**To:** Drives design
**From:** Engineering manager, pergola components
**Subject:** Kick-off for an electric linear actuator for louvred roofs

Customers want to tilt their roof louvres at the push of a button instead of with a hand crank. We need an electric linear actuator that goes between the roof frame and the louvre linkage. We will build it on our own component lines at 20,000 a year, and tooling may be written off over five years. Other stroke lengths will follow, so as few parts as possible should depend on the stroke.

**What it must do**
- Stroke 250 mm at 1,000 N, push or pull, in 60 s at most. It stops itself at both ends.
- Hold 1,000 N with the power off.
- Survive 1,500 N either way, for instance when a louvre jams on ice.
- Run one minute in ten, with four full travels a day for ten years and no greasing.

**What it must fit**
- Forked brackets at both ends, 22 mm between the cheeks, with parallel 6 mm or quarter-inch pins. The brackets pivot freely, so the load is along the axis.
- No more than 410 mm between pins when retracted.
- A cross-section within 95 mm high and 55 mm wide, cable outlet included.
- Mass no more than 1.5 kg.
- Our existing control set. It supplies 24 V DC through a two-core 5 mm cable, reverses the polarity to reverse the travel, and trips at 2.4 A. Allow about 38 W at rated load.

**Where it lives**
Outdoors in rain and dust, IP54, from −20 to +45 °C. People sit under it, so aim for 55 dB(A) or less at 1 m.

**Cost**
€38 ex works, assembled and tested. If a function can be had without a separate component, I want to see that option first.

Choice of processes and suppliers is yours.

# The design

The load is simple in direction and awkward in size: 1,000 N both ways, 1,500 N to survive, and 1,000 N held with no current. The time limit asks for 250/60 = 4.2 mm/s under load. The pins pivot freely, so I design for axial force only.

**Fitting 250 mm of stroke into 410 mm**

A motor in line with the screw is the slimmest layout, but a motor of this power is about 77 mm long. My parallel layout comes to 366 mm between pins; putting the motor in line would make it about 443 mm. A worm drive with the motor crosswise needs roughly 20 + 13 + 77 = 110 mm of height, against 95 mm allowed. So the motor lies under the tube, on an axis 36 mm below the spindle. With a 31 mm tube and a 38 mm motor, that leaves 36 − 15.5 − 19 = 1.5 mm between them.

**Holding the louvres without a brake**

A ball screw would need a brake, which the €38 discourages. I take a Tr10 × 2 spindle instead. Its lead angle is atan(2/(π × 9)) = 4.0°. Greased friction of 0.08 to 0.12 corresponds to 4.7° to 7.1° on these flanks, so the thread locks. A 3 mm lead would be faster, but its 6.4° could creep on a well-greased thread.

At friction 0.12 the thread needs 1,000 N × 4.5 mm × tan(11.13°) = 0.89 N m. A brushed 24 V motor gives 0.05 N m at 1.6 A and simply follows the reversed polarity; a brushless one would need its own electronics. Three spur stages of 12 to 36 teeth make 27:1, and at 78% efficiency they deliver 0.05 × 27 × 0.78 = 1.05 N m. Two stages of about 5.2:1 would need a 62-tooth wheel, 43 mm across at module 0.7, in a box 40 mm wide.

The motor runs at 5,600 rpm unloaded and stalls at about 5 A. Loaded, that suggests 5,600 × (1 − 1.6/5) = 3,800 rpm, or 4.7 mm/s at the rod.

The modules rise from 0.5 through 0.6 to 0.7 with the tooth force. The first wheel makes the most noise, so it is acetal, moulded on a sintered steel pinion. The slower, harder-worked second and output gears are sintered steel.

**The path of the thrust**

The drive nut is acetal, with about 20 mm of full thread. Its flank pressure is 1,000/(π × 9 × 1 × 10) = 3.5 MPa. Two forks on the nut ride on ribs inside the tube, so the nut cannot turn. The rod, a 20 × 16 mm stainless tube, screws onto the nut and is crimped there. It must be polished because the seals run on it; the model doesn't call for that yet.

Pushing is hardest on the spindle at full reach, where about 264 mm of it is in compression. On its 7.5 mm root, Euler's load is π² × 205,000 × 155/264² = 4,500 N, three times the 1,500 N push.

One double-row angular contact bearing, 8 × 22 × 11 mm and good for 3,400 N, takes thrust both ways. A locknut at 3.5 N m clamps its inner ring with about 3.5/(0.2 × 0.008) = 2,200 N. In a pull, the outer ring bears on a lip in the gearbox body, and the force goes on through three M4 screws to the cover and its eye. The upper two take 578 N each. In a push, the ring bears on a C45 steel plate held by the four long M3 screws that also hold the tube. The upper pair takes 432 N each, or 432/5.03 = 86 MPa on top of the tightening stress.

**One section that does the tube's work**

The tube could be plain, with a separate switch housing and tie rods. An extrusion gives the nut's ribs, the ledges for a switch board and the four screw ports in one section, and a new stroke only needs another saw length. Spindle, rod and board change with it; the castings, gears and motor do not.

The body and cover are die-cast in A380. Half an hour of milling from solid, at about a euro a minute, would spend most of the €38. Casting asks for draft and for rooms that open toward the die, so the gear room opens to the rear, and the bearing, motor and pin seats are bored from that side in one set-up. The cover's long walls are 5.2 mm thick, because they act as beams from the eye to the lowest screw.

The front cap is moulded in PA6-GF30. An acetal sleeve pressed into it guides the rod and keeps the seals centred on it.

**Stopping at both ends**

An encoder would need more cores than the cable has. Two microswitches on the board, worked by a cam on the nut, lie in series with the motor. A rectifier across each is to let the rod run back. A tripped switch is also to short the motor through a second one to brake it, and I allow 2 mm of run-down. These four rectifiers are not in the model yet; the board needs places for them. If a switch fails, the nut meets a hard stop 4 mm further on: the body at the rear, a rubber buffer at the front.

**Rain and wires**

Gaskets close the tube ends, the motor face and the gearbox cover. The rod passes a wiper and an O-ring, and more O-rings seal the motor can and the screws at both free ends. The cable enters through a TPU boot moulded on it and trapped in a notch in the body. Its two cores and the two motor leads run down a lane beside the gears, under a screwed-on guard, to one plug. No wire crosses a moving joint.

**Putting it together**

Bearing and gear pins go into the body first, then spindle, locknut and nut. The rod follows and is crimped. Its tip is screwed home, then turned back by less than half a turn until its hole is parallel with the rear eye; thread-locker holds it. The tube with its board goes over, and the cap closes the front. The motor, built aside, is screwed on from inside the gearbox. Wires, guard and gears follow, and the cover is last. For service, three screws open the cover; the gears and guard then come out to free the plug and the motor screws.

**Against the brief**

- Stroke: met, 250 mm between switching points, with up to 2 mm of run-down at each end. Stopping within those 2 mm and running back stay open until the rectifiers are on the board.
- 1,000 N push and pull: to be tested. The calculated torque is 1.05 against 0.89 N m, before seal drag and cold grease.
- 60 s: 250/4.7 = 53 s by calculation, to be tested.
- Holding without power: to be tested. The margin is only 0.7° at the lowest friction; if the thread creeps, the spindle needs a brake.
- 1,500 N: to be tested. I estimate 86 MPa at the cover's rim in a pull, lifting it 0.11 mm.
- Pins: met, 366 mm retracted against 410 mm. The holes are 6.8 mm, the eye 18 mm wide and the rod 20 mm, for the 22 mm forks.
- Cross-section: met, about 83 × 48 mm over the cable boot, against 95 × 55 mm.
- Mass: estimated at 1.3 kg, to be weighed.
- Supply: two cores, met. The 24 × 1.6 = 38 W holds only if 1,000 N needs no more than the motor's rated torque, so the current is to be measured. Starting draws up to 5 A for a moment; whether the 2.4 A trip lets that pass is to be tested, and I still need its delay. If it doesn't, the motor needs a current limiter.
- Duty and ten years: to be tested. The 14,600 travels mean about 52 km of sliding in the nut's thread, and the brushes have 3 mm to wear.
- IP54, temperature range and 55 dB(A): to be tested.
- Other strokes: met; four made parts change.
- €38: not costed. Parts, assembly and testing must be priced before release, with tooling spread over 5 × 20,000 = 100,000 pieces. The self-locking thread, limit switches, castings and extrusion serve it.

Two weak spots remain. The 2.4 A trip does not cap the force at 1,500 N: with a slick thread, 1.05 × 1.5 N m could push about 2,270 N, slightly more than the locknut's clamp, and more still while a slow trip waits. Before release, either everything from rod tip to rear eye is worked out for that force, or the current is limited; the jam test must use fresh grease. And at full reach the rod is guided over only about 40 mm, with its pin 274 mm ahead of the sleeve, so the nut feels about seven times any side load. The brackets must stay free.

design.py (build123d, millimetres) builds the pieces and their assembly, and ends with product, the parts list, where each made piece names the folder of its shop programs. Its other words: bodies: what moves as one, the first standing still; joins: how the copies of a body hold; joints: a tree, each at 0 in the pose drawn; stops: copies that meet at the end of a range; couples: gears, screws, belts and cables; followers: pushed along until they touch; cables: drawn only; order: each copy with the way it comes from, and how far; show: about six seconds of the product at work; stands: false if it is held, hung or bolted down; mounted: what a wall, door or bench holds; carries: the load of its use; yearly: how many are made in a year; spec: the ratings, loads, sizes and flows of such a product; drives: what moves each axis; tools: tool points with their payload. Part 1 of 2:

FILE: design.py
"""Electric linear actuator for a louvred pergola roof: 24 V, 1000 N, 250 mm stroke.

The rod runs along x, and the gearbox's front face is x = 0. Pieces are built with that axis as their own Z,
so a section's point (y, z) is measured from the spindle, and a station *_X is a place along the spindle.
"""
import math
from functools import cache

from build123d import *


CUT = Mode.SUBTRACT
CENTRE = [(0, 0)]


def polar(radius, angle, about=(0, 0)):
    return about[0] + radius * math.cos(math.radians(angle)), about[1] + radius * math.sin(math.radians(angle))


def pair(*points):
    """Each point and its mirror image across the middle plane."""
    return [(side * y, z) for y, z in points for side in (1, -1)]


def lean(height, angle):
    return height * math.tan(math.radians(angle))


# ---------------------------------------------------------------- ratings
STROKE, COAST, OVERRUN = 250, 2, 4  # between the switching points; allowed for the braked motor's run-down; from there to a hard stop
TRAVEL = STROKE + 2 * COAST  # from rest to rest
THRUST, PEAK_THRUST, VOLTS, AMPS, CUT_OFF_AMPS, MOTOR_RPM = 1000, 1500, 24, 1.6, 2.4, 5600
GREASE = "PAO lithium grease with PTFE, NLGI 2, fit for acetal and NBR, -40 to 120 C"  # for life: thread, keys, guides, teeth and pins

# ---------------------------------------------------------------- general
DRAFT, CORE_DRAFT, MOULD_DRAFT = 1, 2.5, 0.7  # castings outside and inside; plastics
STOCK, LEAD_IN, ROOT = 0.4, 0.3, 0.5  # on cast faces that are machined; chamfer at seats and shaft ends; inside corners
M3, M3_CORE, M3_CLEAR, M3_CLOSE = 3, 2.5, 3.4, 3.2
M4, M4_CORE, M4_CLOSE = 4, 3.3, 4.3
MOUNT_HOLE = 6.8  # both ends, for an M6 bolt or a 1/4 inch clevis pin
GASKET, GASKET_GAP = 1.1, 0.8  # at the tube's ends, over the bead and squeezed

# ---------------------------------------------------------------- gearbox
MOTOR_DROP = 36
MOTOR_AT = (0, -MOTOR_DROP)
BOX_HALF, BOX_TOP, BOX_CORNER, BOX_EDGE, BOX_CHAMFER = 20, 20.3, 5, 0.8, 3
BOX_WALL, FLOOR_X = 2.4, 2.5
SEAM_X, BACK_X = 14, 22.5
ROOF_X, COVER_RIB, COVER_RIB_X = 19.3, 2.6, 17.3  # roof and ribs lead the thrust from the eye to rim and screws
COVER_WALL = 5.2  # the long walls are the beams that carry a pull to the lowest screw
COVER_RIBS = [((0, 0), end) for end in pair((12, 12), (18, -6))]
COLLAR_X, COLLAR_BLEND, COLLAR_CORNER, COLLAR_EDGE = -12, 1.2, 3, 0.5
COLLAR_SIDE = [(15.3, -16.4), (17.8, 10.4), (11.2, 21.3)]
SPIGOT_X, SPIGOT_D, SPIGOT_TOP = -14.5, 26.8, 12  # centres the tube and stops the nut
PAD_D = 4.7  # solid stops that set the tube gaskets' squeeze
TONGUE_SLOT, TONGUE_SLOT_Z, TONGUE_DRAFT = (15.6, 3.7), 15.7, 1.5  # for the switch board's tongue and socket
WIRE_RIB, WIRE_RIB_AT = (1.5, 12), (-12.9, -22)  # with the wall, it makes a lane for the wires
GUARD, GUARD_X, HOOD_X, GUARD_RAMP = 1.2, 6, 10.4, (-7.2, 0.4)  # the lane's lid: under the second wheel, and up over the tube screw
GUARD_SCREW_AT, GUARD_BOSS_D, GUARD_SCREW = (-10.5, -33.8), 6, 6
GUARD_PLAN = [(-17.1, -29), (-13.7, -29), (-13.7, -37), (-7.3, -37), (-7.3, -30.6), (-11.8, -26), (-11.8, -14.5), (-13.9, -14.5), (-13.9, -7.6), (-10.6, -5),
              (-10.6, 3), (-3, 11), (4.5, 13), (4.5, 17.2), (-11.4, 17.2), (-11.4, 11.4), (-17.1, 11.4)]
GUARD_LEG, GUARD_LEG_AT, GUARD_POST_D, GUARD_POST_AT = (1.2, 6), (-11.5, -1), 1.8, (-15.9, 3)  # on the bearing plate; under the cover's wall
COVER_SCREWS = [*pair((15.5, 15.5)), (0, -52)]
BODY_BOSS_D, COVER_BOSS_D, RECESS_D, RECESS_X = 6.8, 14, 8, 19.4
COVER_SCREW, COVER_TAP, COVER_DRILL = 14, 9.8, 11  # length; depths in the body
COVER_GROOVE, GROOVE_DRAFT, COVER_GASKET = 1.4, 1.5, (0.9, 1.8)  # the groove, as deep as wide, lies over the body's rim; the gasket's section
EYE_X, EYE_R, EYE_WIDTH, EYE_CHAMFER, EYE_BLEND, EYE_SINK = 33, 9, 18, 2.8, 0.8, 7.8
EYE_CORE_HOLE, EYE_CORE_X = 5.6, 26.5

# ---------------------------------------------------------------- gears
PINION_TEETH, WHEEL_TEETH, SHIFT, BACKLASH, PRESSURE_ANGLE = 12, 36, 0.35, 0.05, 20
MODULES = (0.5, 0.6, 0.7)
STAGE = WHEEL_TEETH / PINION_TEETH
SPANS = [m * (PINION_TEETH + WHEEL_TEETH) / 2 for m in MODULES]
SECOND_AT = polar(SPANS[2], 254.5)
_reach = math.dist(MOTOR_AT, SECOND_AT)
_toward = math.degrees(math.atan2(SECOND_AT[1] + MOTOR_DROP, SECOND_AT[0]))
FIRST_AT = polar(SPANS[0], _toward - math.degrees(math.acos((SPANS[0] ** 2 + _reach ** 2 - SPANS[1] ** 2) / (2 * SPANS[0] * _reach))), MOTOR_AT)
PINION_X, PINION_WIDTH, PINION_BORE = 2.8, 5, 2.5
FIRST_X, FIRST_WHEEL, FIRST_PINION, FIRST_BORE = 3.1, 4.5, 10.4, 3.03  # the acetal wheel bears 23 MPa at the rated torque; its steel pinion runs right through it
SECOND_X, SECOND_WHEEL, SECOND_PINION, SECOND_BORE = 8, 4, 6, 4
GEAR_BUSH = (3.04, 4.02, 10)
OUTPUT_X, OUTPUT_WIDTH, OUTPUT_BORE, OUTPUT_FLATS, OUTPUT_PLAY = 12.5, 4, 6.5, 5.5, 0.1
PIN_D, PIN_LENGTH, PIN_BOSS_D, FIRST_PIN_X, SECOND_PIN_X = 3, 18, 6.4, 0, 2.9
PIN_PRESS, PIN_SLIP, PIN_HOLE_X = 2.98, 3.02, 21.4  # reamed in body and cover; the holes' end in the cover
SHIM_D, SHIM, END_PLAY = 6, 0.3, 0.2  # the outer shims are picked from 0.1 to 0.5 to give this play
FIRST_END_X = FIRST_X + FIRST_PINION + END_PLAY
SECOND_END_X = SECOND_X + SECOND_WHEEL + SECOND_PINION + END_PLAY

# ---------------------------------------------------------------- tube, cap and rod
TUBE_X, TUBE_FRONT_X = COLLAR_X - GASKET_GAP, -311
TUBE_LENGTH = TUBE_X - TUBE_FRONT_X
TUBE_D, TUBE_TOP, TUBE_CORNER, RIB_D, RIB_BLEND = 31, 20, 2, 6.6, 0.5
TUBE_SIDE = [(12.6, 10), (10.6, TUBE_TOP)]
PORTS = pair((13.1, 8.1), (10.8, -11))
TUBE_BORE, PORT_SLIT, PORT_TAP = 27, 1.4, 10
KEY_WIDTH, KEY_R, KEY_PLAY = 3, 11.8, 0.15  # two ribs that keep the nut from turning
CHANNEL_HALF, CHANNEL_TOP, LEDGE_HALF, LEDGE = 9.6, 18.7, 8.2, 1.2
TUBE_SCREW, CAP_SCREW = 25, 12  # lengths
CAP, CAP_GROW, CAP_BOSS_D, CAP_BOSS = 4, 0.5, 25, 3
ROD_D, ROD_BORE, ROD_FRONT_X = 20, 16, -327
ROD_THREAD, ROD_PITCH, ROD_SPIGOT, ROD_TAP, RELIEF_D, RELIEF = 17, 1, 12, 14, 15.6, 2  # M17 x 1; ten turns outlast the wall
TIP, TIP_HOLE, TIP_CHAMFER, TIP_SINK = 15, 9, (1.6, 2.5), 9
TIP_SPIGOT = 8
WIPER_D, WIPER_BORE, WIPER_LIP, WIPER_NOSE = 22.4, 20.4, 19.4, (21.6, 1.2)  # a lip in the cap holds it in
SLEEVE, SLEEVE_BORE, SEAL_ROOM, ROD_SEAL = 10, 20.2, 2, 1.5  # the rod floats 0.1, a third of what its seals are squeezed
SLEEVE_SEAT, SLEEVE_PRESS, SLEEVE_PLAY = (25.6, 1.4), 0.08, 0.05  # the seat in the cap centres the seals on the guide, and the keys' ends hold it there
CRIMP_D, CRIMP = 18.8, 1  # the rod's end, closed into the nut's thread relief

# ---------------------------------------------------------------- spindle and nut
SCREW_D, LEAD, FLANK_ANGLE = 10, 2, 30  # Tr10 x 2 to ISO 2904, 7e in 7H
BLANK_D = SCREW_D - LEAD / 2  # the pitch diameter, on which it is rolled
THRUST_BEARING = (8, 12.5, 22, 11)  # 30/8, double-row angular contact, good for 3400 N either way: bore, between the rings, outside, width
BEARING_X = FLOOR_X - THRUST_BEARING[3]
LOCK_TORQUE = 3.5  # N m: 2200 N of clamp, more than the peak thrust, and 210 MPa on the shoulder of the cold-drawn spindle
LIP_D, SHOULDER_D, SHOULDER, LOCK_PITCH, LOCK_THREAD_X = 18, 12, 2.5, 1, 1
SHOULDER_X = BEARING_X - SHOULDER
THREAD_END_X = SHOULDER_X - LEAD  # leaves a whole shoulder for the thrust collar
PLATE, PLATE_LOBE, PLATE_HALF, PLATE_WAIST, PLATE_WAIST_Z, PLATE_BOTTOM = 2, 7.2, 13, 8, -2, -12.4
CLIP_GROOVE, CLIP_D, CLIP = 4, 9, 0.7  # DIN 6799 4
CLIP_X = OUTPUT_X + OUTPUT_WIDTH + END_PLAY
BUSH_BORE, BUSH_D, BUSH, BUSH_PRESS, BUSH_X, BUSH_BOSS_D = 5, 8, 5, 0.03, 18.8, 12.4  # ISO 2795, r7 outside
TAIL_X = BUSH_X + BUSH - 0.5
NUT_X, NUT_BODY, NUT_FLANGE = SPIGOT_X - OVERRUN, 14, 3.5
NUT_D, NUT_TOP, NUT_HUB_D, NUT_RIB, NUT_THREAD, NUT_CLEAR = 26.7, 10.2, 15.4, 2, 22, 10.6
ROD_X = NUT_X - NUT_BODY
CAM_FACE, CAM_BACK, CAM_TOP, CAM_RISE, CAM_FLAT = 4.7, 9.2, 14, 3.5, OVERRUN + 1  # the rear ramp is as long as it rises
CAM_NOSE, CAM_NOSE_RISE = 5.5, 4.2  # the front ramp meets a lever's free end, so it is flatter and reaches out past the roller
STUB_X = ROD_X - ROD_SPIGOT - TRAVEL - OVERRUN
STUB_D, GUIDE_D, GUIDE, GUIDE_SKIRT = 6, 15.7, 3, 12.6
WASHER, BUFFER, BUFFER_GAP = (6.4, 12, 1.6), 2, 1.7  # ISO 7089 M6
STUB = GUIDE + 2 * WASHER[2] + BUFFER_GAP
STOP_SCREW, STUB_TAP, STUB_DRILL = 8, 9.3, 11

# ---------------------------------------------------------------- motor
MOTOR_D, CAN_X, CAN_FRONT_X, MOTOR_END_X, MOTOR_BOSS_D, MOTOR_BOSS, SEAM_CHAMFER = 38, -3.5, -73.5, -77, 13, 4, 0.3
TIES = [(0, 14.5), (0, -14.5)]
TIE_SCREW, TIE_SEAL, TIE_SEAL_ROOM = 75, (3, 1), (5.4, 0.8)  # length; an O-ring under each head
CAN_BORE, CAN_SEAT, CAN_SEAL_ROOM, CAN_SEAL = 34, (34.3, 6.5), (35.9, 1.3), (34, 1)
SHIELD_SPIGOT, SHIELD_BORE, SHIELD_WALL, SHIELD_BOSS_D, CAP_SPIGOT = 34.25, 30, 2.2, 6, 3.5
MOTOR_GASKET, FLANGE_X, PILOT_D, PILOT = 0.5, -0.4, 13, 2.5
MOUNTS = [polar(12.5, 135), polar(12.5, 315)]
LEAD_HOLE_AT, LEAD_HOLE_D = polar(12.1, 235), 5
GROMMET_BORE, GROMMET, GROMMET_HEAD = 3.2, 5.5, (7, 0.8)
MOTOR_BEARING, FIXED_SEAT, FLOATING_SEAT = (4, 5.6, 9, 4), 8.988, 9.012  # 684: N7 in the flange, G7 in the cap
WAVE_WASHER = (7, 8.8, 0.6)  # behind the floating bearing, as fitted
MOTOR_LIP_D, SHAFT_D, SHAFT_X, SHAFT_FRONT_X = 7, 5, -3.4, -73.5
CORE_D, CORE_X, CORE, SLOTS, SLOT_RADII, TOOTH, SLOT_MOUTH = 24.6, -26, 36, 12, (5.6, 11.2), 1.9, 1.2
WINDING_HEAD, COMMUTATOR_D, COMMUTATOR_X, COMMUTATOR_LEAD_IN, RISER = 6, 9, -8.5, 1, (11, 2)
MAGNET_BORE, MAGNET, MAGNET_ARC = 25.4, 40, 120
PRONGS, PRONG_D, PRONG = pair(polar(14.9, MAGNET_ARC / 2 + 5)), 2.6, 12  # reach between the magnets and set them square to the brushes
CARD_X, CARD, CARD_D, CARD_BORE = -9.5, 1, 33, 11.6
BRUSH, BRUSH_LENGTH, BRUSH_PLAY, HOLDER_WALL = 4, 5.5, 0.1, 1.5
BRUSH_WEAR, PIGTAIL_R, PIGTAIL_SLOT = 3, 9, 2.7  # the slot is so deep, and open toward the commutator
HOLDER_DEPTH = BRUSH + 2 * BRUSH_PLAY
SPRING_D, SPRING_WIRE, SPRING_FITTED, SPRING_FREE = 3.4, 0.3, 5, 11
BRUSH_PADS = [(side * (PIGTAIL_R - BRUSH_WEAR / 3), side * 5.8) for side in (1, -1)]
LEAD_PADS = [polar(1.4, angle, LEAD_HOLE_AT) for angle in (145, 325)]
WIRE_HOLE = 1.1

# ---------------------------------------------------------------- limit switches
BOARD_X, BOARD_LENGTH, BOARD_WIDTH, BOARD, BOARD_Z, BOARD_PLAY = -12.2, 299.4, 18.9, 1, 16.3, 0.15
SWITCH, SWITCH_Y, SWITCH_HOLES = (12.8, 7, 5), -4.4, (2, 6.5)  # ultraminiature microswitch, lying flat 1.3 above the rod
TERMINALS, TERMINAL_Y, TERMINAL_HOLE = (5.08, -5.08, 0), -5.6, 1.2  # common, normally closed, normally open; the pads stay 1.5 from the tube's ledges
HINGE, BUTTON_AT, ROLLER_AT, ROLLER_R, LEVER_WIDTH, LEVER = (4.6, 2), 1.5, -8, 1.3, 2.8, 0.3
LEVER_SWING = 15  # 3.2 mm at the roller; it switches half way, when the roller is COAST short of the cam's flat
SWITCH_XS = [ROD_X + CAM_NOSE + CAM_FLAT + ROLLER_AT, ROD_X + CAM_NOSE - TRAVEL + ROLLER_AT]
TONGUE = 15  # reaches through the collar, so that the plug lies under the gearbox cover
SOCKET_X, SOCKET, PLUG, PLUG_PITCH = FLOOR_X - 0.6, (7.6, 12, 2), (5.5, 8.4, 1.5), 2  # Molex Pico-Lock 2.0, four ways
WIRE_D, PIGTAIL_D = 1.3, 0.8  # 0.5 mm2 thin-wall wire; copper braid

# ---------------------------------------------------------------- cable
BOOT_X, BOOT_ANGLE, CABLE_D, CABLE_ENDS = 10, 43, 5, (15.5, 55)
BOOT_PAD, BOOT_PAD_R, BOOT_CONE, BOOT_END, BOOT_GROOVES = (9.5, 11.5), 21.8, (9.2, 7.4), 35.5, (26, 29, 32)
BOOT_NECK, BOOT_INNER, BOOT_SQUEEZE = 2 * (SEAM_X - BOOT_X), (10.6, 16.2), (0.9, 0.3)  # the neck is so much wider and deeper than its notch
HEIGHT = MOTOR_DROP + polar(CABLE_ENDS[1], BOOT_ANGLE)[1] + polar(CABLE_D / 2, BOOT_ANGLE)[0]  # of the spindle


# ================================================================ features that many pieces use
def level(z):
    return Plane.XY.offset(z)


def discs(d, at=CENTRE):
    with BuildSketch() as sketch:
        with Locations(*at):
            Circle(d / 2)
    return sketch.sketch


def slab(size, at=(0, 0), corner=0):
    with BuildSketch() as sketch:
        with Locations(at):
            RectangleRounded(*size, corner) if corner else Rectangle(*size)
    return sketch.sketch


def prism(sketch, z0, z1, angle=0):
    """The sketch, drawn from z0 to z1, and narrowing by a draft angle on the way."""
    solids = [Solid.extrude(face.moved(Pos(Z=z0)), (0, 0, z1 - z0)) for face in sketch.faces()]
    if angle:
        neutral = Plane((0, 0, z0), z_dir=(0, 0, z1 - z0))
        solids = [solid.draft([face for face in solid.faces() if face.bounding_box().size.Z > 1e-3], neutral, angle) for solid in solids]
    return Part(solids)


def pocket(sketch, mouth, floor):
    """A cored room, with draft and a rounded floor."""
    room = prism(sketch, mouth, floor, CORE_DRAFT)
    add(room.fillet(ROOT, edges_at(room, floor)), mode=CUT)


def rib(sketch, foot, top):
    """A cast boss or rib, with draft, blended into the face that it stands on."""
    with BuildPart() as part:
        add(prism(sketch, top, foot, -CORE_DRAFT))
        ground = sketch.bounding_box()
        land = prism(slab((ground.size.X + 6, ground.size.Y + 6), tuple(ground.center())[:2]), foot, foot + math.copysign(1, foot - top))
        add(land)
        fillet(edges_at(part, foot).filter_by(lambda edge: sketch.moved(Pos(Z=foot)).distance_to(edge) < 2), ROOT)
        add(land, mode=CUT)
    return part.part


def bore(d, z0, z1, at=CENTRE, angle=0):
    add(prism(discs(d, at), z0, z1, angle), mode=CUT)


def boss(d, z0, z1, at=CENTRE, angle=0):
    add(prism(discs(d, at), z0, z1, angle))


def sink(d, z, way, at=CENTRE, size=LEAD_IN):
    """Lead-in at the mouth of a hole that runs from z in the direction way."""
    add(prism(discs(d + 2 * size, at), z, z + way * (size + 0.1), 45), mode=CUT)


def half_section(points):
    """(radius, z) points as a face, to be revolved about Z."""
    with BuildSketch(Plane.XZ) as sketch:
        Polygon(*points, align=None)
    return sketch.sketch


def turn_off(profile, radius):
    """Takes away all that lies between a profile and the given radius."""
    revolve(half_section([*profile, (radius, profile[-1][1]), (radius, profile[0][1])]), Axis.Z, mode=CUT)


def edges_at(shape, z):
    return shape.edges().filter_by(lambda edge: abs(edge.bounding_box().min.Z - z) + edge.bounding_box().size.Z < 1e-3)


def rounded(sketch, radius):
    """The sketch with a radius at every corner."""
    def sharp(vertex):
        a, b = (edge.tangent_at(Vector(vertex)) for edge in sketch.edges() if edge.distance_to(vertex) < 1e-5)
        return abs(a.dot(b)) < 0.999

    plate, corners = prism(sketch, 0, -1), [vertex for vertex in sketch.vertices() if sharp(vertex)]
    uprights = [edge for edge in plate.edges().filter_by(Axis.Z) if any(edge.distance_to(corner) < 1e-5 for corner in corners)]
    rim = plate.fillet(radius, uprights).faces().sort_by(Axis.Z)[-1].outer_wire().edges()
    with BuildSketch() as outline:
        with BuildLine():
            for edge in rim:
                Line(edge @ 0, edge @ 1) if edge.geom_type == GeomType.LINE else ThreePointArc(edge @ 0, edge @ 0.5, edge @ 1)
        make_face()
    return outline.sketch


def ring(inner, outer, height):
    with BuildPart() as part:
        boss(outer, 0, height)
        bore(inner, 0, height)
    return part.part


# ================================================================ sections
def box_outline(inset=0):
    half = BOX_HALF - inset
    with BuildSketch() as sketch:
        with BuildLine():
            Polyline((half, -MOTOR_DROP), (half, BOX_TOP - inset), (-half, BOX_TOP - inset), (-half, -MOTOR_DROP))
            ThreePointArc((-half, -MOTOR_DROP), (0, -MOTOR_DROP - half), (half, -MOTOR_DROP))
        make_face()
        fillet(sketch.vertices().group_by(Axis.Y)[-1], max(BOX_CORNER - inset, ROOT))
    return sketch.sketch


def box_room(inset, boss_d):
    """The inside of the gearbox, which passes round the three screws."""
    with BuildSketch() as sketch:
        add(box_outline(inset))
        for y, z in COVER_SCREWS:
            add(screw_nook(boss_d, y, z), mode=CUT)
    return rounded(sketch.sketch, 1)


def screw_nook(d, y, z):
    """A circle about a cover screw, run out to the nearest walls."""
    with BuildSketch() as sketch:
        with Locations((y + math.copysign(d / 2, y), z + d / 2) if y else (0, z - d / 2)):
            RectangleRounded(2 * d, 2 * d, d / 2) if y else SlotOverall(2 * d, d, rotation=90)
    return sketch.sketch


def tube_outline(grow=0):
    with BuildSketch() as sketch:
        side = [(y + grow, z + grow) for y, z in TUBE_SIDE]
        Polygon(*side, *[(-y, z) for y, z in reversed(side)], align=None)
        fillet(sketch.vertices().group_by(Axis.Y)[-1], TUBE_CORNER + grow)
        Circle(TUBE_D / 2 + grow)
        add(discs(RIB_D + 2 * grow, PORTS))
    return rounded(sketch.sketch, RIB_BLEND)


def tube_room():
    """The bore for the nut, with the switch channel above it."""
    with BuildSketch() as sketch:
        Circle(TUBE_BORE / 2)
        add(slab((2 * CHANNEL_HALF, CHANNEL_TOP), (0, CHANNEL_TOP / 2), 0.5))
    return sketch.sketch


def keys(play=0):
    with BuildSketch() as sketch:
        with Locations(*pair((KEY_R - play + KEY_WIDTH, 0))):
            RectangleRounded(2 * KEY_WIDTH, KEY_WIDTH + 2 * play, 0.5)
    return sketch.sketch


def tube_section():
    with BuildSketch() as sketch:
        add(tube_outline())
        add(tube_room(), mode=CUT)
        add(keys() & discs(TUBE_D - 1))
        for y, z in pair((CHANNEL_HALF, BOARD_Z - LEDGE / 2)):
            add(slab((2 * (CHANNEL_HALF - LEDGE_HALF) - 1.4, LEDGE), (y - math.copysign(0.7, y), z), 0.4))
            add(slab((1.4, LEDGE), (y, z)))
        top = BOARD_Z + BOARD + 2 * BOARD_PLAY
        for y, z in pair(((CHANNEL_HALF + LEDGE_HALF) / 2, (top + CHANNEL_TOP) / 2)):
            add(slab((CHANNEL_HALF - LEDGE_HALF, CHANNEL_TOP - top), (y, z)))
        add(discs(M3_CORE, PORTS), mode=CUT)
        for y, z in PORTS:
            angle = math.degrees(math.atan2(z, y))
            with Locations(polar(TUBE_BORE / 2 + 0.5, angle)):
                Rectangle(2.4, PORT_SLIT, rotation=angle, mode=CUT)
    return sketch.sketch


def gear_outline(module, teeth):
    """Involute teeth with round roots, one of them on +X. Pinions are shifted out and wheels in by the same amount."""
    shift = SHIFT if teeth == PINION_TEETH else -SHIFT
    pitch, alpha = module * teeth / 2, math.radians(PRESSURE_ANGLE)
    base, tip, root = pitch * math.cos(alpha), pitch + module * (1 + shift), pitch - module * (1.25 - shift)

    def half_angle(r):
        a = math.acos(base / r)
        thick = module * (math.pi / 2 + 2 * shift * math.tan(alpha)) - BACKLASH
        return math.degrees(thick / (2 * pitch) + math.tan(alpha) - alpha - math.tan(a) + a)

    flank, step = [base, base + 0.4 * (tip - base), tip], 360 / teeth
    with BuildSketch() as sketch:
        with BuildLine():
            for turn in (k * step for k in range(teeth)):
                for side in (-1, 1):
                    ThreePointArc(*[polar(r, turn + side * half_angle(r)) for r in flank])
                ThreePointArc(*[polar(tip, turn + side * half_angle(tip)) for side in (-1, 0, 1)])
                ThreePointArc(polar(base, turn + half_angle(base)), polar(root, turn + step / 2), polar(base, turn + step - half_angle(base)))
        make_face()
    return sketch.sketch


def double_d(d, flats):
    with BuildSketch() as sketch:
        Circle(d / 2)
        Rectangle(d + 1, flats, mode=Mode.INTERSECT)
    return sketch.sketch


# ================================================================ gearbox
BOOT_PLACE = Location(Plane((*MOTOR_AT, BOOT_X), x_dir=(0, 0, 1), z_dir=(*polar(1, 180 + BOOT_ANGLE), 0)))


def boot_notch():
    with BuildSketch() as sketch:
        with Locations(polar(BOX_HALF, 180 + BOOT_ANGLE, MOTOR_AT)):
            Rectangle(8, BOOT_NECK, rotation=BOOT_ANGLE)
    return prism(sketch.sketch, SEAM_X, SEAM_X - BOOT_NECK, CORE_DRAFT)


def collar():
    """The six-sided collar under the tube, blended into the front face and flush with the top."""
    with BuildSketch() as outline:
        Polygon(*COLLAR_SIDE, *[(-y, z) for y, z in reversed(COLLAR_SIDE)], align=None)
        fillet(outline.vertices().sort_by(Axis.Y)[:4], COLLAR_CORNER)
    with BuildPart() as part:
        add(prism(outline.sketch, COLLAR_X, 0, -DRAFT))
        add(prism(slab((60, 60)), 0, 1))
        fillet(edges_at(part, 0).filter_by(lambda e: max(abs(e.center().X), abs(e.center().Y)) < 25), COLLAR_BLEND)
        foot = part.faces().filter_by(Plane.XY).filter_by(lambda f: abs(f.center().Z) < 1e-6)
        extrude(foot, 1, dir=(0, 0, 1), mode=CUT)
        add(prism(box_outline(), SEAM_X, COLLAR_X, DRAFT), mode=Mode.INTERSECT)
        fillet(edges_at(part, COLLAR_X).filter_by(lambda e: e.center().Y < TUBE_TOP - 1), COLLAR_EDGE)
    return part.part


@cache
def gearbox_body_casting():
    with BuildPart() as part:
        add(prism(box_outline(), SEAM_X, 0, DRAFT))
        fillet(edges_at(part, 0), BOX_EDGE)
        add(collar())
        with BuildSketch() as spigot:
            Circle(SPIGOT_D / 2)
            add(keys(KEY_PLAY), mode=CUT)
            add(slab((SPIGOT_D, 4), (0, SPIGOT_TOP + 2)), mode=CUT)
        add(prism(spigot.sketch, COLLAR_X, SPIGOT_X, CORE_DRAFT))
        boss(PAD_D, COLLAR_X, TUBE_X, PORTS, CORE_DRAFT)
        pocket(box_room(BOX_WALL, BODY_BOSS_D), SEAM_X, FLOOR_X)
        for point, x in ((FIRST_AT, FIRST_X), (SECOND_AT, SECOND_X)):
            boss(PIN_BOSS_D, x - SHIM, FLOOR_X, [point], -CORE_DRAFT)
        add(rib(slab(WIRE_RIB, WIRE_RIB_AT, 0.6), FLOOR_X, GUARD_X))
        add(rib(discs(GUARD_BOSS_D, [GUARD_SCREW_AT]), FLOOR_X, GUARD_X))
        add(boot_notch(), mode=CUT)
        for mouth in (COLLAR_X, SEAM_X):
            add(prism(slab(TONGUE_SLOT, (0, TONGUE_SLOT_Z), ROOT), FLOOR_X, mouth, -TONGUE_DRAFT), mode=CUT)
        bore(THRUST_BEARING[2] - STOCK, FLOOR_X, BEARING_X + STOCK, angle=CORE_DRAFT)
        bore(LIP_D, BEARING_X + STOCK, SPIGOT_X, angle=CORE_DRAFT)
        bore(M3_CLOSE, TUBE_X, FLOOR_X, PORTS, -CORE_DRAFT)
        bore(PILOT_D - 2 * STOCK, FLOOR_X, 0, [MOTOR_AT], CORE_DRAFT)
        bore(LEAD_HOLE_D + 0.1, FLOOR_X, 0, on_motor([LEAD_HOLE_AT]), CORE_DRAFT)
    return part.part


def on_motor(points):
    return [(y, z - MOTOR_DROP) for y, z in points]


def make_gearbox_body():
    with BuildPart() as part:
        add(gearbox_body_casting())
        bore(THRUST_BEARING[2], FLOOR_X, BEARING_X)
        sink(THRUST_BEARING[2], FLOOR_X, -1)
        bore(PILOT_D, FLOOR_X, 0, [MOTOR_AT])
        bore(M3_CLOSE, FLOOR_X, 0, on_motor(MOUNTS))
        bore(PIN_PRESS, FIRST_X, 0, [FIRST_AT])
        bore(PIN_PRESS, SECOND_X, SECOND_PIN_X - 0.7, [SECOND_AT])
        sink(PIN_D, FIRST_X - SHIM, -1, [FIRST_AT])
        sink(PIN_D, SECOND_X - SHIM, -1, [SECOND_AT])
        bore(M3, GUARD_X, 0, [GUARD_SCREW_AT])
        bore(M4_CORE, SEAM_X, SEAM_X - COVER_DRILL, COVER_SCREWS)
        bore(M4, SEAM_X, SEAM_X - COVER_TAP, COVER_SCREWS)
    return part.part


def eye():
    """The rear eye with its blended root, on a patch of the cover's back."""
    root = BACK_X - 1
    with BuildPart() as part:
        flare = lean(EYE_X - root, DRAFT)
        with BuildSketch(Plane.YZ):
            with BuildLine():
                crown = [polar(EYE_R, a, (0, EYE_X)) for a in (DRAFT, 90, 180 - DRAFT)]
                ThreePointArc(*crown)
                Polyline(crown[2], (-EYE_R - flare, root), (EYE_R + flare, root), crown[0])
            make_face()
        extrude(amount=EYE_WIDTH / 2, both=True)
        draft(part.faces().filter_by(Axis.X), level(EYE_X), DRAFT)
        cheeks = part.faces().sort_by(Axis.X)
        chamfer((cheeks[0].edges() + cheeks[-1].edges()).filter_by(lambda e: e.center().Z > root + 0.1), EYE_CHAMFER)
        add(prism(slab((2 * EYE_R + 6, 2 * EYE_R + 6)), root, BACK_X))
        fillet(edges_at(part, BACK_X).filter_by(lambda e: max(abs(e.center().X), abs(e.center().Y)) < EYE_R + 2), EYE_BLEND)
    return part.part


def across_eye(half):
    """A body along Z, laid across the eye from both sides, so that the two meet in the middle."""
    return [half.moved(Location((0, 0, EYE_X), (0, turn, 0))) for turn in (90, -90)]


def eye_core(reach=EYE_WIDTH):
    """Half of the cored hole, with the countersink at its mouth."""
    r, cheek, mouth = EYE_CORE_HOLE / 2, EYE_WIDTH / 2, EYE_SINK / 2
    neck = r + lean(cheek, CORE_DRAFT)
    with BuildPart() as part:
        revolve(half_section([(0, 0), (r, 0), (neck, cheek + neck - mouth), (mouth + ROOT, cheek + ROOT), (mouth + ROOT + lean(reach, CORE_DRAFT), reach), (0, reach)]), Axis.Z)
    return part.part


def rim_band(width):
    """A band along the inner edge of the body's rim. It passes inside the screws, so that their holes stay out of the sealed room."""
    return box_room(BOX_WALL - width, BODY_BOSS_D - 2 * width) - box_room(BOX_WALL, BODY_BOSS_D)


@cache
def gearbox_cover_casting():
    with BuildPart() as part:
        add(prism(box_outline(), SEAM_X, BACK_X, DRAFT))
        chamfer(edges_at(part, BACK_X), BOX_CHAMFER)
        add(eye())
        pocket(box_room(COVER_WALL, COVER_BOSS_D), SEAM_X, ROOF_X)
        add(prism(rim_band(COVER_GROOVE), SEAM_X, SEAM_X + COVER_GROOVE, GROOVE_DRAFT), mode=CUT)
        for start, end in COVER_RIBS:
            with BuildSketch(mode=Mode.PRIVATE) as web:
                SlotCenterPoint((Vector(start) + Vector(end)) / 2, end, COVER_RIB)
            add(rib(web.sketch, ROOF_X, COVER_RIB_X) & prism(box_outline(BOX_WALL), SEAM_X, ROOF_X))
        bore(CLIP_D + 2, SEAM_X, BUSH_X, angle=CORE_DRAFT)
        add(rib(discs(PIN_BOSS_D, [FIRST_AT]), ROOF_X, FIRST_END_X + SHIM))
        add(rib(discs(PIN_BOSS_D, [SECOND_AT]), ROOF_X, SECOND_END_X + SHIM))
        add(rib(discs(BUSH_BOSS_D), ROOF_X, BUSH_X))
        bore(RECESS_D, RECESS_X, BACK_X, COVER_SCREWS, -CORE_DRAFT)
        bore(M4_CLOSE, SEAM_X + COVER_GROOVE, RECESS_X, COVER_SCREWS, -CORE_DRAFT)
        bore(M4_CLOSE, SEAM_X + COVER_GROOVE, SEAM_X, COVER_SCREWS, -CORE_DRAFT)
        bore(BUSH_D - 2 * STOCK, BUSH_X, EYE_CORE_X, angle=2 * CORE_DRAFT)
        add(across_eye(eye_core()), mode=CUT)
    return part.part


def make_gearbox_cover():
    with BuildPart() as part:
        add(gearbox_cover_casting())
        add(across_eye(prism(discs(MOUNT_HOLE), 0, EYE_WIDTH)), mode=CUT)
        bore(BUSH_D, BUSH_X, BUSH_X + BUSH)
        sink(BUSH_D, BUSH_X, 1)
        bore(PIN_SLIP, SEAM_X, PIN_HOLE_X, [FIRST_AT, SECOND_AT])
        sink(PIN_D, FIRST_END_X + SHIM, 1, [FIRST_AT])
        sink(PIN_D, SECOND_END_X + SHIM, 1, [SECOND_AT])
    return part.part


def make_cover_gasket():
    """It clings to the inner wall of the cover's groove, and stands 0.4 proud until the cover meets the body."""
    with BuildPart() as part:
        extrude(rim_band(COVER_GASKET[0]), COVER_GASKET[1])
    return part.part


def under_guard(lift=0):
    """All that lies under the wire guard's stepped underside, raised by lift."""
    reach = 2 * MOTOR_DROP
    with BuildPart() as part:
        with BuildSketch(Plane.YZ):
            Polygon((-reach, 0), (reach, 0), (reach, HOOD_X + lift), (GUARD_RAMP[1], HOOD_X + lift), (GUARD_RAMP[0], GUARD_X + lift), (-reach, GUARD_X + lift), align=None)
        extrude(amount=reach, both=True)
    return part.part


def make_wire_guard():
    """Shuts the wires in, from the plug to below the second wheel."""
    with BuildSketch() as plan:
        Polygon(*GUARD_PLAN, align=None)
        fillet(plan.vertices(), 0.8)
    with BuildPart() as part:
        add(prism(plan.sketch, GUARD_X, SEAM_X))
        add(under_guard(), mode=CUT)
        add(prism(slab(GUARD_LEG, GUARD_LEG_AT, 0.4), HOOD_X + GUARD, FLOOR_X + PLATE, MOULD_DRAFT))
        add(under_guard(GUARD), mode=Mode.INTERSECT)
        boss(GUARD_POST_D, HOOD_X + GUARD, SEAM_X - 0.1, [GUARD_POST_AT], DRAFT)
        bore(M3_CLOSE, GUARD_X, GUARD_X + GUARD, [GUARD_SCREW_AT])
    return part.part


def plate_outline():
    """Four ears, with a waist on each side for the wires and one below for the gear pin's boss. The lower ears' flanks run parallel to the wires' lane."""
    waists = pair((PORTS[2][0], PLATE_WAIST_Z))
    with BuildSketch() as sketch:
        Polygon(PORTS[0], PORTS[1], waists[1], PORTS[3], PORTS[2], waists[0], align=None)
        offset(amount=PLATE_LOBE / 2)
        add(discs(2 * PLATE_WAIST, pair((PLATE_HALF + PLATE_WAIST, PLATE_WAIST_Z))), mode=CUT)
        add(slab((17, 6), (0, PLATE_BOTTOM - 3), 2.9), mode=CUT)
    return rounded(sketch.sketch, 1)


def make_bearing_plate():
    with BuildPart() as part:
        add(prism(plate_outline(), 0, PLATE))
        bore(LIP_D, 0, PLATE)
        bore(M3_CLOSE, 0, PLATE, PORTS)
    return part.part


# ================================================================ gears
def make_motor_pinion():
    with BuildPart() as part:
        add(prism(gear_outline(MODULES[0], PINION_TEETH), 0, PINION_WIDTH))
        bore(PINION_BORE, 0, PINION_WIDTH)
        sink(PINION_BORE, 0, 1)
    return part.part


def make_first_pinion():
    """Its pores hold oil, so it is its own bearing on the hardened pin."""
    with BuildPart() as part:
        add(prism(gear_outline(MODULES[1], PINION_TEETH), 0, FIRST_PINION))
        bore(FIRST_BORE, 0, FIRST_PINION)
    return part.part


def make_first_gear():
    """The quiet wheel, moulded on the pinion, whose teeth are its spline."""
    with BuildPart() as part:
        add(prism(gear_outline(MODULES[0], WHEEL_TEETH), 0, FIRST_WHEEL))
        add(prism(gear_outline(MODULES[1], PINION_TEETH), 0, FIRST_WHEEL), mode=CUT)
    return part.part


def make_second_gear():
    with BuildPart() as part:
        add(prism(gear_outline(MODULES[1], WHEEL_TEETH), 0, SECOND_WHEEL))
        add(prism(gear_outline(MODULES[2], PINION_TEETH), SECOND_WHEEL, SECOND_WHEEL + SECOND_PINION))
        bore(SECOND_BORE, 0, SECOND_WHEEL + SECOND_PINION)
    return part.part


def make_output_gear():
    with BuildPart() as part:
        add(prism(gear_outline(MODULES[2], WHEEL_TEETH), 0, OUTPUT_WIDTH))
        add(prism(double_d(OUTPUT_BORE, OUTPUT_FLATS), 0, OUTPUT_WIDTH), mode=CUT)
    return part.part


# ================================================================ tube, cap and rod
def make_outer_tube():
    with BuildPart() as part:
        extrude(tube_section(), TUBE_LENGTH)
        bore(M3, 0, PORT_TAP, PORTS)
        bore(M3, TUBE_LENGTH, TUBE_LENGTH - PORT_TAP, PORTS)
    return part.part


def make_tube_gasket():
    with BuildPart() as part:
        with BuildSketch():
            add(tube_outline())
            add(tube_room(), mode=CUT)
            add(discs(PAD_D + 0.1, PORTS), mode=CUT)
        extrude(amount=GASKET_GAP)
        add(prism(tube_outline() - tube_outline(-0.8), GASKET_GAP, GASKET))  # sealing bead
    return part.part


SEAT_FLOOR = -GASKET_GAP - SLEEVE_SEAT[1]  # of the sleeve's seat in the cap, from the tube's end
SLEEVE_NOSE = -SEAT_FLOOR - SLEEVE_PLAY


def make_front_cap():
    """Its origin lies on the tube's end."""
    nose = -CAP - CAP_BOSS
    with BuildPart() as part:
        add(prism(tube_outline(CAP_GROW), -GASKET_GAP, -CAP, DRAFT))
        fillet(edges_at(part, -CAP), 0.3)
        boss(CAP_BOSS_D, -CAP, nose, angle=5)
        fillet(edges_at(part, nose), 0.6)
        boss(PAD_D, -GASKET_GAP, 0, PORTS, DRAFT)
        bore(SLEEVE_SEAT[0], -GASKET_GAP, SEAT_FLOOR)
        bore(WIPER_D, SEAT_FLOOR - SEAL_ROOM / 2, nose + WIPER_NOSE[1], angle=MOULD_DRAFT)
        bore(WIPER_D, SEAT_FLOOR - SEAL_ROOM / 2, SEAT_FLOOR, angle=-MOULD_DRAFT)
        sink(WIPER_D, SEAT_FLOOR, -1)
        bore(WIPER_NOSE[0], 0, nose)
        bore(M3_CLOSE, -CAP, 0, PORTS, -MOULD_DRAFT)
    return part.part


def make_guide_sleeve():
    """Its nose is pressed into the cap, where it shuts the O-ring in, and lies before the ends of the tube's keys."""
    with BuildPart() as part:
        boss(SLEEVE_SEAT[0] + SLEEVE_PRESS, 0, -SLEEVE_NOSE)
        chamfer(edges_at(part, -SLEEVE_NOSE), LEAD_IN)
        add(prism(discs(SPIGOT_D) - keys(KEY_PLAY), 0, SLEEVE, MOULD_DRAFT))
        bore(SLEEVE_BORE, -SLEEVE_NOSE, 0)
        bore(SLEEVE_BORE, 0, SLEEVE, angle=-MOULD_DRAFT)
        sink(SLEEVE_BORE, SLEEVE, -1, size=0.8)
    return part.part


def make_wiper():
    """Its origin lies on its back, which is a wall of the O-ring's room."""
    end = SEAL_ROOM - SEAT_FLOOR - CAP - CAP_BOSS
    step = end + WIPER_NOSE[1]
    with BuildPart() as part:
        revolve(half_section([(WIPER_BORE / 2, 0), (WIPER_D / 2, 0), (WIPER_D / 2, step), (WIPER_NOSE[0] / 2, step), (WIPER_NOSE[0] / 2 - 0.2, end),
                              (WIPER_LIP / 2, end), (WIPER_BORE / 2, end / 4)]), Axis.Z)
    return part.part


ROD_LENGTH = ROD_X - ROD_FRONT_X


def rod_end(crimped):
    """(radius, depth) round one end of the rod, from the bore to the outside."""
    r, thread = ROD_D / 2, ROD_THREAD / 2
    tapped = [(ROD_BORE / 2, ROD_TAP), (thread, ROD_TAP)]
    if crimped:
        return tapped + [(thread, RELIEF), (RELIEF_D / 2, CRIMP), (RELIEF_D / 2, 0), (CRIMP_D / 2, 0), (CRIMP_D / 2, CRIMP), (r, RELIEF + LEAD_IN)]
    return tapped + [(thread, 0), (r - LEAD_IN, 0), (r, LEAD_IN)]


def make_rod(crimped=True):
    with BuildPart() as part:
        revolve(half_section(rod_end(False) + [(radius, ROD_LENGTH - z) for radius, z in reversed(rod_end(crimped))]), Axis.Z)
    return part.part


def rod_spigot(end):
    """(radius, z) of the thread that goes into the rod, from its shoulder at z = 0 to its end."""
    r, way = ROD_THREAD / 2, math.copysign(1, end)
    return [(RELIEF_D / 2, 0), (RELIEF_D / 2, way * RELIEF), (r, way * RELIEF), (r, end - way * 0.7), (r - 0.7, end)]


def tip_profile():
    r = ROD_D / 2
    return [(0, -TIP), (r - TIP_CHAMFER[0], -TIP), (r, TIP_CHAMFER[1] - TIP), (r, -LEAD_IN), (r - LEAD_IN, 0), *rod_spigot(TIP_SPIGOT), (0, TIP_SPIGOT)]


def make_rod_tip():
    with BuildPart() as part:
        revolve(half_section(tip_profile()), Axis.Z)
        for side in (1, -1):
            with Locations(Plane((side * ROD_D / 2, 0, TIP_HOLE - TIP), z_dir=(side, 0, 0))):
                CounterSinkHole(MOUNT_HOLE / 2, TIP_SINK / 2, ROD_D, 90)
    return part.part


# ================================================================ spindle and nut
@cache
def drive_nut_moulding():
    """Its origin lies on the rod's end. Two forks ride on the tube's keys, and the cam works the switches."""
    with BuildSketch() as flange:
        Circle(NUT_D / 2)
        add(slab((NUT_D, 8), (0, NUT_TOP + 4)), mode=CUT)
        add(keys(KEY_PLAY), mode=CUT)
    with BuildSketch() as ribs:
        for z in (1, -1):
            add(slab((NUT_D + 2, NUT_RIB), (0, z * (KEY_WIDTH / 2 + KEY_PLAY + NUT_RIB / 2))))
        add(slab((NUT_RIB, NUT_D / 2 + 1), (0, -NUT_D / 4 - 0.5)))
        Circle(NUT_D / 2, mode=Mode.INTERSECT)
        Circle(NUT_HUB_D / 2)
    with BuildPart() as part:
        add(prism(flange.sketch, NUT_FLANGE, 0))
        add(prism(ribs.sketch, NUT_FLANGE, NUT_BODY, MOULD_DRAFT))
        boss(ROD_THREAD + STOCK, 0, -ROD_SPIGOT, angle=MOULD_DRAFT)
        flat, end = CAM_NOSE + CAM_FLAT, CAM_NOSE + CAM_FLAT + CAM_RISE
        slope = lean(CAM_FLAT, MOULD_DRAFT)
        with BuildPart():
            with BuildSketch(Plane.XZ.offset(-CAM_TOP)):
                Polygon((CAM_FACE + CAM_NOSE_RISE, 0), (CAM_BACK - slope, 0), (CAM_BACK, NUT_FLANGE), (CAM_BACK - 2 * slope, end), (CAM_FACE + CAM_RISE, end),
                        (CAM_FACE + slope, flat), (CAM_FACE, CAM_NOSE), align=None)
            extrude(amount=CAM_TOP - KEY_WIDTH)
            add(prism(slab((2 * (CAM_BACK - NUT_RIB), 2 * NUT_TOP), corner=ROOT), NUT_FLANGE, NUT_BODY, -MOULD_DRAFT), mode=CUT)  # leaves a web under the cam
        bore(NUT_CLEAR, NUT_BODY - NUT_THREAD, -ROD_SPIGOT, angle=-MOULD_DRAFT)
        bore(SCREW_D - LEAD - 0.1, NUT_BODY, NUT_BODY - NUT_THREAD, angle=MOULD_DRAFT)
        sink(SCREW_D - LEAD - 0.1, NUT_BODY, -1, size=1.5)
    return part.part


def make_drive_nut():
    with BuildPart() as part:
        add(drive_nut_moulding())
        turn_off(rod_spigot(-ROD_SPIGOT), ROD_THREAD)
        bore(SCREW_D, NUT_BODY, NUT_BODY - NUT_THREAD)
    return part.part


def spindle_tail():
    """(radius, z) from the shoulder to the end that runs in the cover."""
    journal, seat, tail = THRUST_BEARING[0] / 2, (OUTPUT_BORE - OUTPUT_PLAY) / 2, BUSH_BORE / 2 - 0.02
    groove = CLIP_X + CLIP + 0.05
    return [(journal, SHOULDER_X), (journal, OUTPUT_X - 0.5), (journal - 0.5, OUTPUT_X), (seat, OUTPUT_X), (seat, CLIP_X - LEAD_IN), (seat - LEAD_IN, CLIP_X),
            (CLIP_GROOVE / 2, CLIP_X), (CLIP_GROOVE / 2, groove), (tail, groove), (tail, TAIL_X - LEAD_IN), (tail - LEAD_IN, TAIL_X)]


def spindle_stub():
    """(radius, z) of the stub for the tip guide and the buffer."""
    r, end = STUB_D / 2 - 0.03, STUB_X - STUB
    return [(r - LEAD_IN, end), (r, end + LEAD_IN), (r, STUB_X)]


def make_spindle():
    end = STUB_X - STUB
    with BuildPart() as part:
        revolve(half_section([(0, end), *spindle_stub(), (SCREW_D / 2, STUB_X), (SCREW_D / 2, THREAD_END_X),
                              (BLANK_D / 2, THREAD_END_X), (BLANK_D / 2, SHOULDER_X), *spindle_tail(), (0, TAIL_X)]), Axis.Z)
        for side in (1, -1):
            add(prism(slab((OUTPUT_BORE, 2), (0, side * ((OUTPUT_FLATS - OUTPUT_PLAY) / 2 + 1))), OUTPUT_X, CLIP_X), mode=CUT)
        bore(M4_CORE, end, end + STUB_DRILL)
        bore(M4, end, end + STUB_TAP)
    return part.part


def make_thrust_collar():
    """Carries the thrust from the spindle's shoulder to the bearing's inner ring."""
    return ring(THRUST_BEARING[0] + 0.05, SHOULDER_D, SHOULDER)


def make_tip_guide():
    """Centres the spindle's free end in the rod. Its origin lies on the spindle's shoulder."""
    with BuildPart() as part:
        boss(GUIDE_D, 0, -GUIDE - WASHER[2], angle=MOULD_DRAFT)
        chamfer(edges_at(part, -GUIDE - WASHER[2]), 0.5)
        bore(GUIDE_SKIRT, -GUIDE, -GUIDE - WASHER[2], angle=-DRAFT)
        fillet(edges_at(part, -GUIDE), (GUIDE_SKIRT - WASHER[1]) / 2)
        bore(STUB_D + 0.1, 0, -GUIDE)
    return part.part


def make_buffer():
    return ring(STUB_D, WASHER[1], BUFFER)


# ================================================================ motor
FLANGE_SHOULDER, FLANGE_END, FLANGE_BEARING = CAN_X - FLANGE_X, CARD_X - FLANGE_X, SHAFT_X - FLANGE_X + MOTOR_BEARING[3]
CAP_SHOULDER, CAP_BEARING = CAN_FRONT_X - MOTOR_END_X, SHAFT_FRONT_X - MOTOR_END_X - MOTOR_BEARING[3] - WAVE_WASHER[2]
FLANGE_MOUTH = FLANGE_BEARING - MOTOR_BEARING[3] - 0.5
CAN_LENGTH = CAN_X - CAN_FRONT_X


def shield_room(bosses):
    with BuildSketch() as sketch:
        with Locations(Rot(0, 0, 30)):
            Circle(SHIELD_BORE / 2)
        for y, z in bosses:
            with Locations((1.15 * y, 1.15 * z)):
                SlotCenterToCenter(0.3 * math.hypot(y, z), SHIELD_BOSS_D, rotation=math.degrees(math.atan2(z, y)), mode=CUT)
    return rounded(sketch.sketch, 0.8)


def spigot_profile(shoulder, end):
    """(radius, z) of an end shield's spigot, from its lead-in for the O-ring out to the seam."""
    way, r = math.copysign(1, end - shoulder), SHIELD_SPIGOT / 2
    return [(r - 0.4, end), (r, end - 0.8 * way), (r, shoulder), (MOTOR_D / 2 - SEAM_CHAMFER, shoulder), (MOTOR_D / 2 + 0.2, shoulder - way * (0.2 + SEAM_CHAMFER))]


def seat_profile(d, mouth, floor):
    """(radius, z) of a motor bearing's seat."""
    r = d / 2
    return [(r + LEAD_IN, mouth), (r, mouth + math.copysign(LEAD_IN, floor - mouth)), (r, floor), (MOTOR_LIP_D / 2, floor)]


def pilot_profile():
    r = PILOT_D / 2 - 0.02
    return [(r - LEAD_IN, PILOT), (r, PILOT - LEAD_IN), (r, 0)]

@cache
def motor_flange_casting():
    """Its origin lies on the face that is screwed to the gearbox."""
    with BuildPart() as part:
        boss(MOTOR_D, FLANGE_SHOULDER - STOCK, 0, angle=DRAFT)
        chamfer(edges_at(part, 0), SEAM_CHAMFER)
        boss(SHIELD_SPIGOT + 2 * STOCK, FLANGE_SHOULDER - STOCK, FLANGE_END, angle=DRAFT)
        pocket(shield_room(TIES + MOUNTS), FLANGE_END, -SHIELD_WALL)
        add(rib(discs(MOTOR_BOSS_D), -SHIELD_WALL, FLANGE_MOUTH))
        boss(PILOT_D + 2 * STOCK, 0, PILOT, angle=CORE_DRAFT)
        bore(MOTOR_BEARING[2] - STOCK, FLANGE_MOUTH, FLANGE_BEARING - STOCK, angle=CORE_DRAFT)
        bore(MOTOR_LIP_D, FLANGE_BEARING - STOCK, PILOT, angle=CORE_DRAFT)
        bore(LEAD_HOLE_D + 0.1, -SHIELD_WALL, 0, [LEAD_HOLE_AT], CORE_DRAFT)
    return part.part


def make_motor_flange():
    with BuildPart() as part:
        add(motor_flange_casting())
        turn_off(spigot_profile(FLANGE_SHOULDER, FLANGE_END), MOTOR_D)
        turn_off(pilot_profile(), PILOT_D)
        turn_off(seat_profile(FIXED_SEAT, FLANGE_MOUTH, FLANGE_BEARING), 0)
        bore(M3, FLANGE_END, 0, TIES + MOUNTS)
    return part.part


@cache
def motor_cap_casting():
    """Its origin lies on the outer face, under the tie screws' heads."""
    end = CAP_SHOULDER + CAP_SPIGOT
    with BuildPart() as part:
        boss(MOTOR_D, CAP_SHOULDER + STOCK, 0, angle=DRAFT)
        boss(MOTOR_BOSS_D + 0.2, 0, -MOTOR_BOSS, angle=CORE_DRAFT)
        fillet(edges_at(part, 0) + edges_at(part, -MOTOR_BOSS), 0.5)
        boss(SHIELD_SPIGOT + 2 * STOCK, CAP_SHOULDER + STOCK, end, angle=DRAFT)
        pocket(shield_room(TIES), end, SHIELD_WALL)
        add(rib(discs(MOTOR_BOSS_D), SHIELD_WALL, CAP_SHOULDER))
        bore(MOTOR_BEARING[2] - STOCK, CAP_SHOULDER, CAP_BEARING + STOCK, angle=CORE_DRAFT)
        bore(MOTOR_LIP_D, CAP_BEARING + STOCK, SHIELD_WALL - MOTOR_BOSS, angle=CORE_DRAFT)
        bore(TIE_SEAL_ROOM[0], 0, TIE_SEAL_ROOM[1], TIES, CORE_DRAFT)
    return part.part


def make_motor_cap():
    end = CAP_SHOULDER + CAP_SPIGOT
    with BuildPart() as part:
        add(motor_cap_casting())
        turn_off(spigot_profile(CAP_SHOULDER, end), MOTOR_D)
        turn_off(seat_profile(FLOATING_SEAT, CAP_SHOULDER, CAP_BEARING), 0)
        bore(M3_CLOSE, 0, end, TIES)
    return part.part


def can_end():
    """(radius, depth) of the seat and the O-ring's room in each end of the can."""
    return [(CAN_BORE / 2, CAN_SEAT[1] + 0.5), (CAN_SEAT[0] / 2, CAN_SEAT[1]), (CAN_SEAT[0] / 2, CAN_SEAL_ROOM[1]), (CAN_SEAL_ROOM[0] / 2, CAN_SEAL_ROOM[1]),
            (CAN_SEAL_ROOM[0] / 2, 0.2), (CAN_SEAL_ROOM[0] / 2 + 0.2, 0)]


def make_motor_can():
    end = can_end() + [(MOTOR_D / 2 - SEAM_CHAMFER, 0), (MOTOR_D / 2, SEAM_CHAMFER)]
    with BuildPart() as part:
        revolve(half_section(end + [(r, CAN_LENGTH - z) for r, z in reversed(end)]), Axis.Z)
    return part.part


def shaft_steps():
    """(diameter, from, to) of the motor shaft: outer journal, armature seat, inner journal, pinion seat."""
    journal = MOTOR_BEARING[0] + 0.004
    return [(journal, SHAFT_FRONT_X - MOTOR_BEARING[3], SHAFT_FRONT_X), (SHAFT_D + 0.03, SHAFT_FRONT_X, SHAFT_X),
            (journal, SHAFT_X, PINION_X), (PINION_BORE + 0.02, PINION_X, PINION_X + PINION_WIDTH)]


def make_motor_shaft():
    with BuildPart() as part:
        for d, start, end in shaft_steps():
            boss(d, start, end)
        ends = part.edges().filter_by(GeomType.CIRCLE).group_by(Axis.Z)
        chamfer(ends[0] + ends[-1], LEAD_IN)
    return part.part


def make_motor_gasket():
    with BuildPart() as part:
        with BuildSketch():
            Circle(MOTOR_D / 2 - SEAM_CHAMFER)
            Circle(PILOT_D / 2, mode=CUT)
            add(discs(M3_CLEAR, MOUNTS) + discs(LEAD_HOLE_D, [LEAD_HOLE_AT]), mode=CUT)
        extrude(amount=MOTOR_GASKET)
    return part.part


def card_outline():
    with BuildSketch() as sketch:
        Circle(CARD_D / 2)
        Circle(CARD_BORE / 2, mode=CUT)
        for y, z in TIES:
            with Locations((y, z + math.copysign(2, z))):
                SlotCenterToCenter(4, M3_CLEAR, rotation=90, mode=CUT)
        add(discs(M3_CLOSE, MOUNTS), mode=CUT)
    return sketch.sketch


def make_brush_card():
    with BuildPart() as part:
        extrude(card_outline() - discs(WIRE_HOLE, BRUSH_PADS + LEAD_PADS), CARD)
    return part.part


def make_brush_holder():
    """Two open brush boxes on a ring; the card closes them. Its origin lies on the card."""
    box, end = BRUSH + 2 * BRUSH_PLAY, COMMUTATOR_D / 2 + BRUSH_LENGTH + SPRING_FITTED
    with BuildSketch() as boxes:
        Rectangle(CARD_D, box + 2 * HOLDER_WALL)
        Circle(CARD_D / 2, mode=Mode.INTERSECT)
        Circle(CARD_BORE / 2, mode=CUT)
        Rectangle(2 * end, box, mode=CUT)
    with BuildPart() as part:
        add(prism(card_outline(), -HOLDER_DEPTH, -HOLDER_DEPTH - HOLDER_WALL))
        add(prism(boxes.sketch, -HOLDER_DEPTH, 0, MOULD_DRAFT))
        boss(SHIELD_BOSS_D, -HOLDER_DEPTH, 0, MOUNTS, MOULD_DRAFT)
        bore(M3_CLOSE, -HOLDER_DEPTH, 0, MOUNTS, -MOULD_DRAFT)
        back = -HOLDER_DEPTH - HOLDER_WALL
        boss(PRONG_D, back, back - PRONG, PRONGS, MOULD_DRAFT)
        chamfer(edges_at(part, back - PRONG), 2 * LEAD_IN)
        slot = PIGTAIL_R + 2 * PIGTAIL_D
        for side in (1, -1):  # each pigtail follows its brush all the way in
            add(prism(slab((slot, 2 * HOLDER_WALL), (side * slot / 2, side * (box + HOLDER_WALL) / 2)), 0, -PIGTAIL_SLOT, DRAFT), mode=CUT)
    return part.part


def make_brush_spring():
    return ring(SPRING_D - 2 * SPRING_WIRE, SPRING_D, SPRING_FITTED)


def make_brush():
    with BuildPart() as part:
        add(prism(slab((BRUSH_LENGTH + 1, BRUSH), (COMMUTATOR_D / 2 + (BRUSH_LENGTH - 1) / 2, 0)), 0, -BRUSH))
        bore(COMMUTATOR_D, 0, -BRUSH)
    return part.part


def make_magnet():
    with BuildPart() as part:
        revolve(half_section([(MAGNET_BORE / 2, 0), (CAN_BORE / 2 - 0.03, 0), (CAN_BORE / 2 - 0.03, MAGNET), (MAGNET_BORE / 2, MAGNET)]), Axis.Z, MAGNET_ARC)
    return part.part


def armature_slots():
    with BuildSketch() as sketch:
        add(discs(2 * SLOT_RADII[1]) - discs(2 * SLOT_RADII[0]))
        with PolarLocations(CORE_D / 3, SLOTS):
            Rectangle(CORE_D / 2, TOOTH, mode=CUT)
    return sketch.sketch


def make_armature_core():
    with BuildPart() as part:
        with BuildSketch():
            add(discs(CORE_D) - discs(SHAFT_D))
            add(armature_slots(), mode=CUT)
            with PolarLocations(CORE_D / 2, SLOTS, 180 / SLOTS):
                Rectangle(3, SLOT_MOUTH, mode=CUT)
        extrude(amount=-CORE)
    return part.part


def make_armature_winding():
    with BuildPart() as part:
        add(prism(armature_slots(), 0, -CORE))
        for face, way in ((0, 1), (-CORE, -1)):
            head = prism(discs(2 * SLOT_RADII[1] + 0.4) - discs(SHAFT_D + 2), face, face + way * WINDING_HEAD)
            add(head.fillet(3, edges_at(head, face + way * WINDING_HEAD)))
    return part.part


def make_commutator():
    length = COMMUTATOR_X - CORE_X - WINDING_HEAD
    with BuildPart() as part:
        boss(COMMUTATOR_D, 0, -length)
        chamfer(edges_at(part, 0), COMMUTATOR_LEAD_IN)
        boss(RISER[0], RISER[1] - length, -length)
        bore(SHAFT_D, 0, -length)
        with BuildSketch():
            with PolarLocations(COMMUTATOR_D / 2 + 0.5, SLOTS):
                Rectangle(2, 0.3)
        extrude(amount=-length, mode=CUT)
    return part.part


# ================================================================ switches and cable
def on_board(x):
    """A station as the board's own X, which runs from the gearbox toward the cap."""
    return BOARD_X - x


def switch_board_outline():
    """Its shoulders stop at the collar, and its far end at the cap."""
    side = [(on_board(FLOOR_X), TONGUE / 2), (0, TONGUE / 2), (0, BOARD_WIDTH / 2), (BOARD_LENGTH, BOARD_WIDTH / 2)]
    with BuildSketch() as sketch:
        Polygon(*[(x, -y) for x, y in side], *reversed(side), align=None)
        fillet(sketch.vertices(), 0.6)
    return sketch.sketch


def switch_pins(x):
    return [(x + terminal, TERMINAL_Y) for terminal in TERMINALS]


def make_switch_board():
    with BuildPart() as part:
        with BuildSketch():
            add(switch_board_outline())
            for x in SWITCH_XS:
                add(discs(TERMINAL_HOLE, switch_pins(on_board(x))), mode=CUT)
        extrude(amount=BOARD)
    return part.part
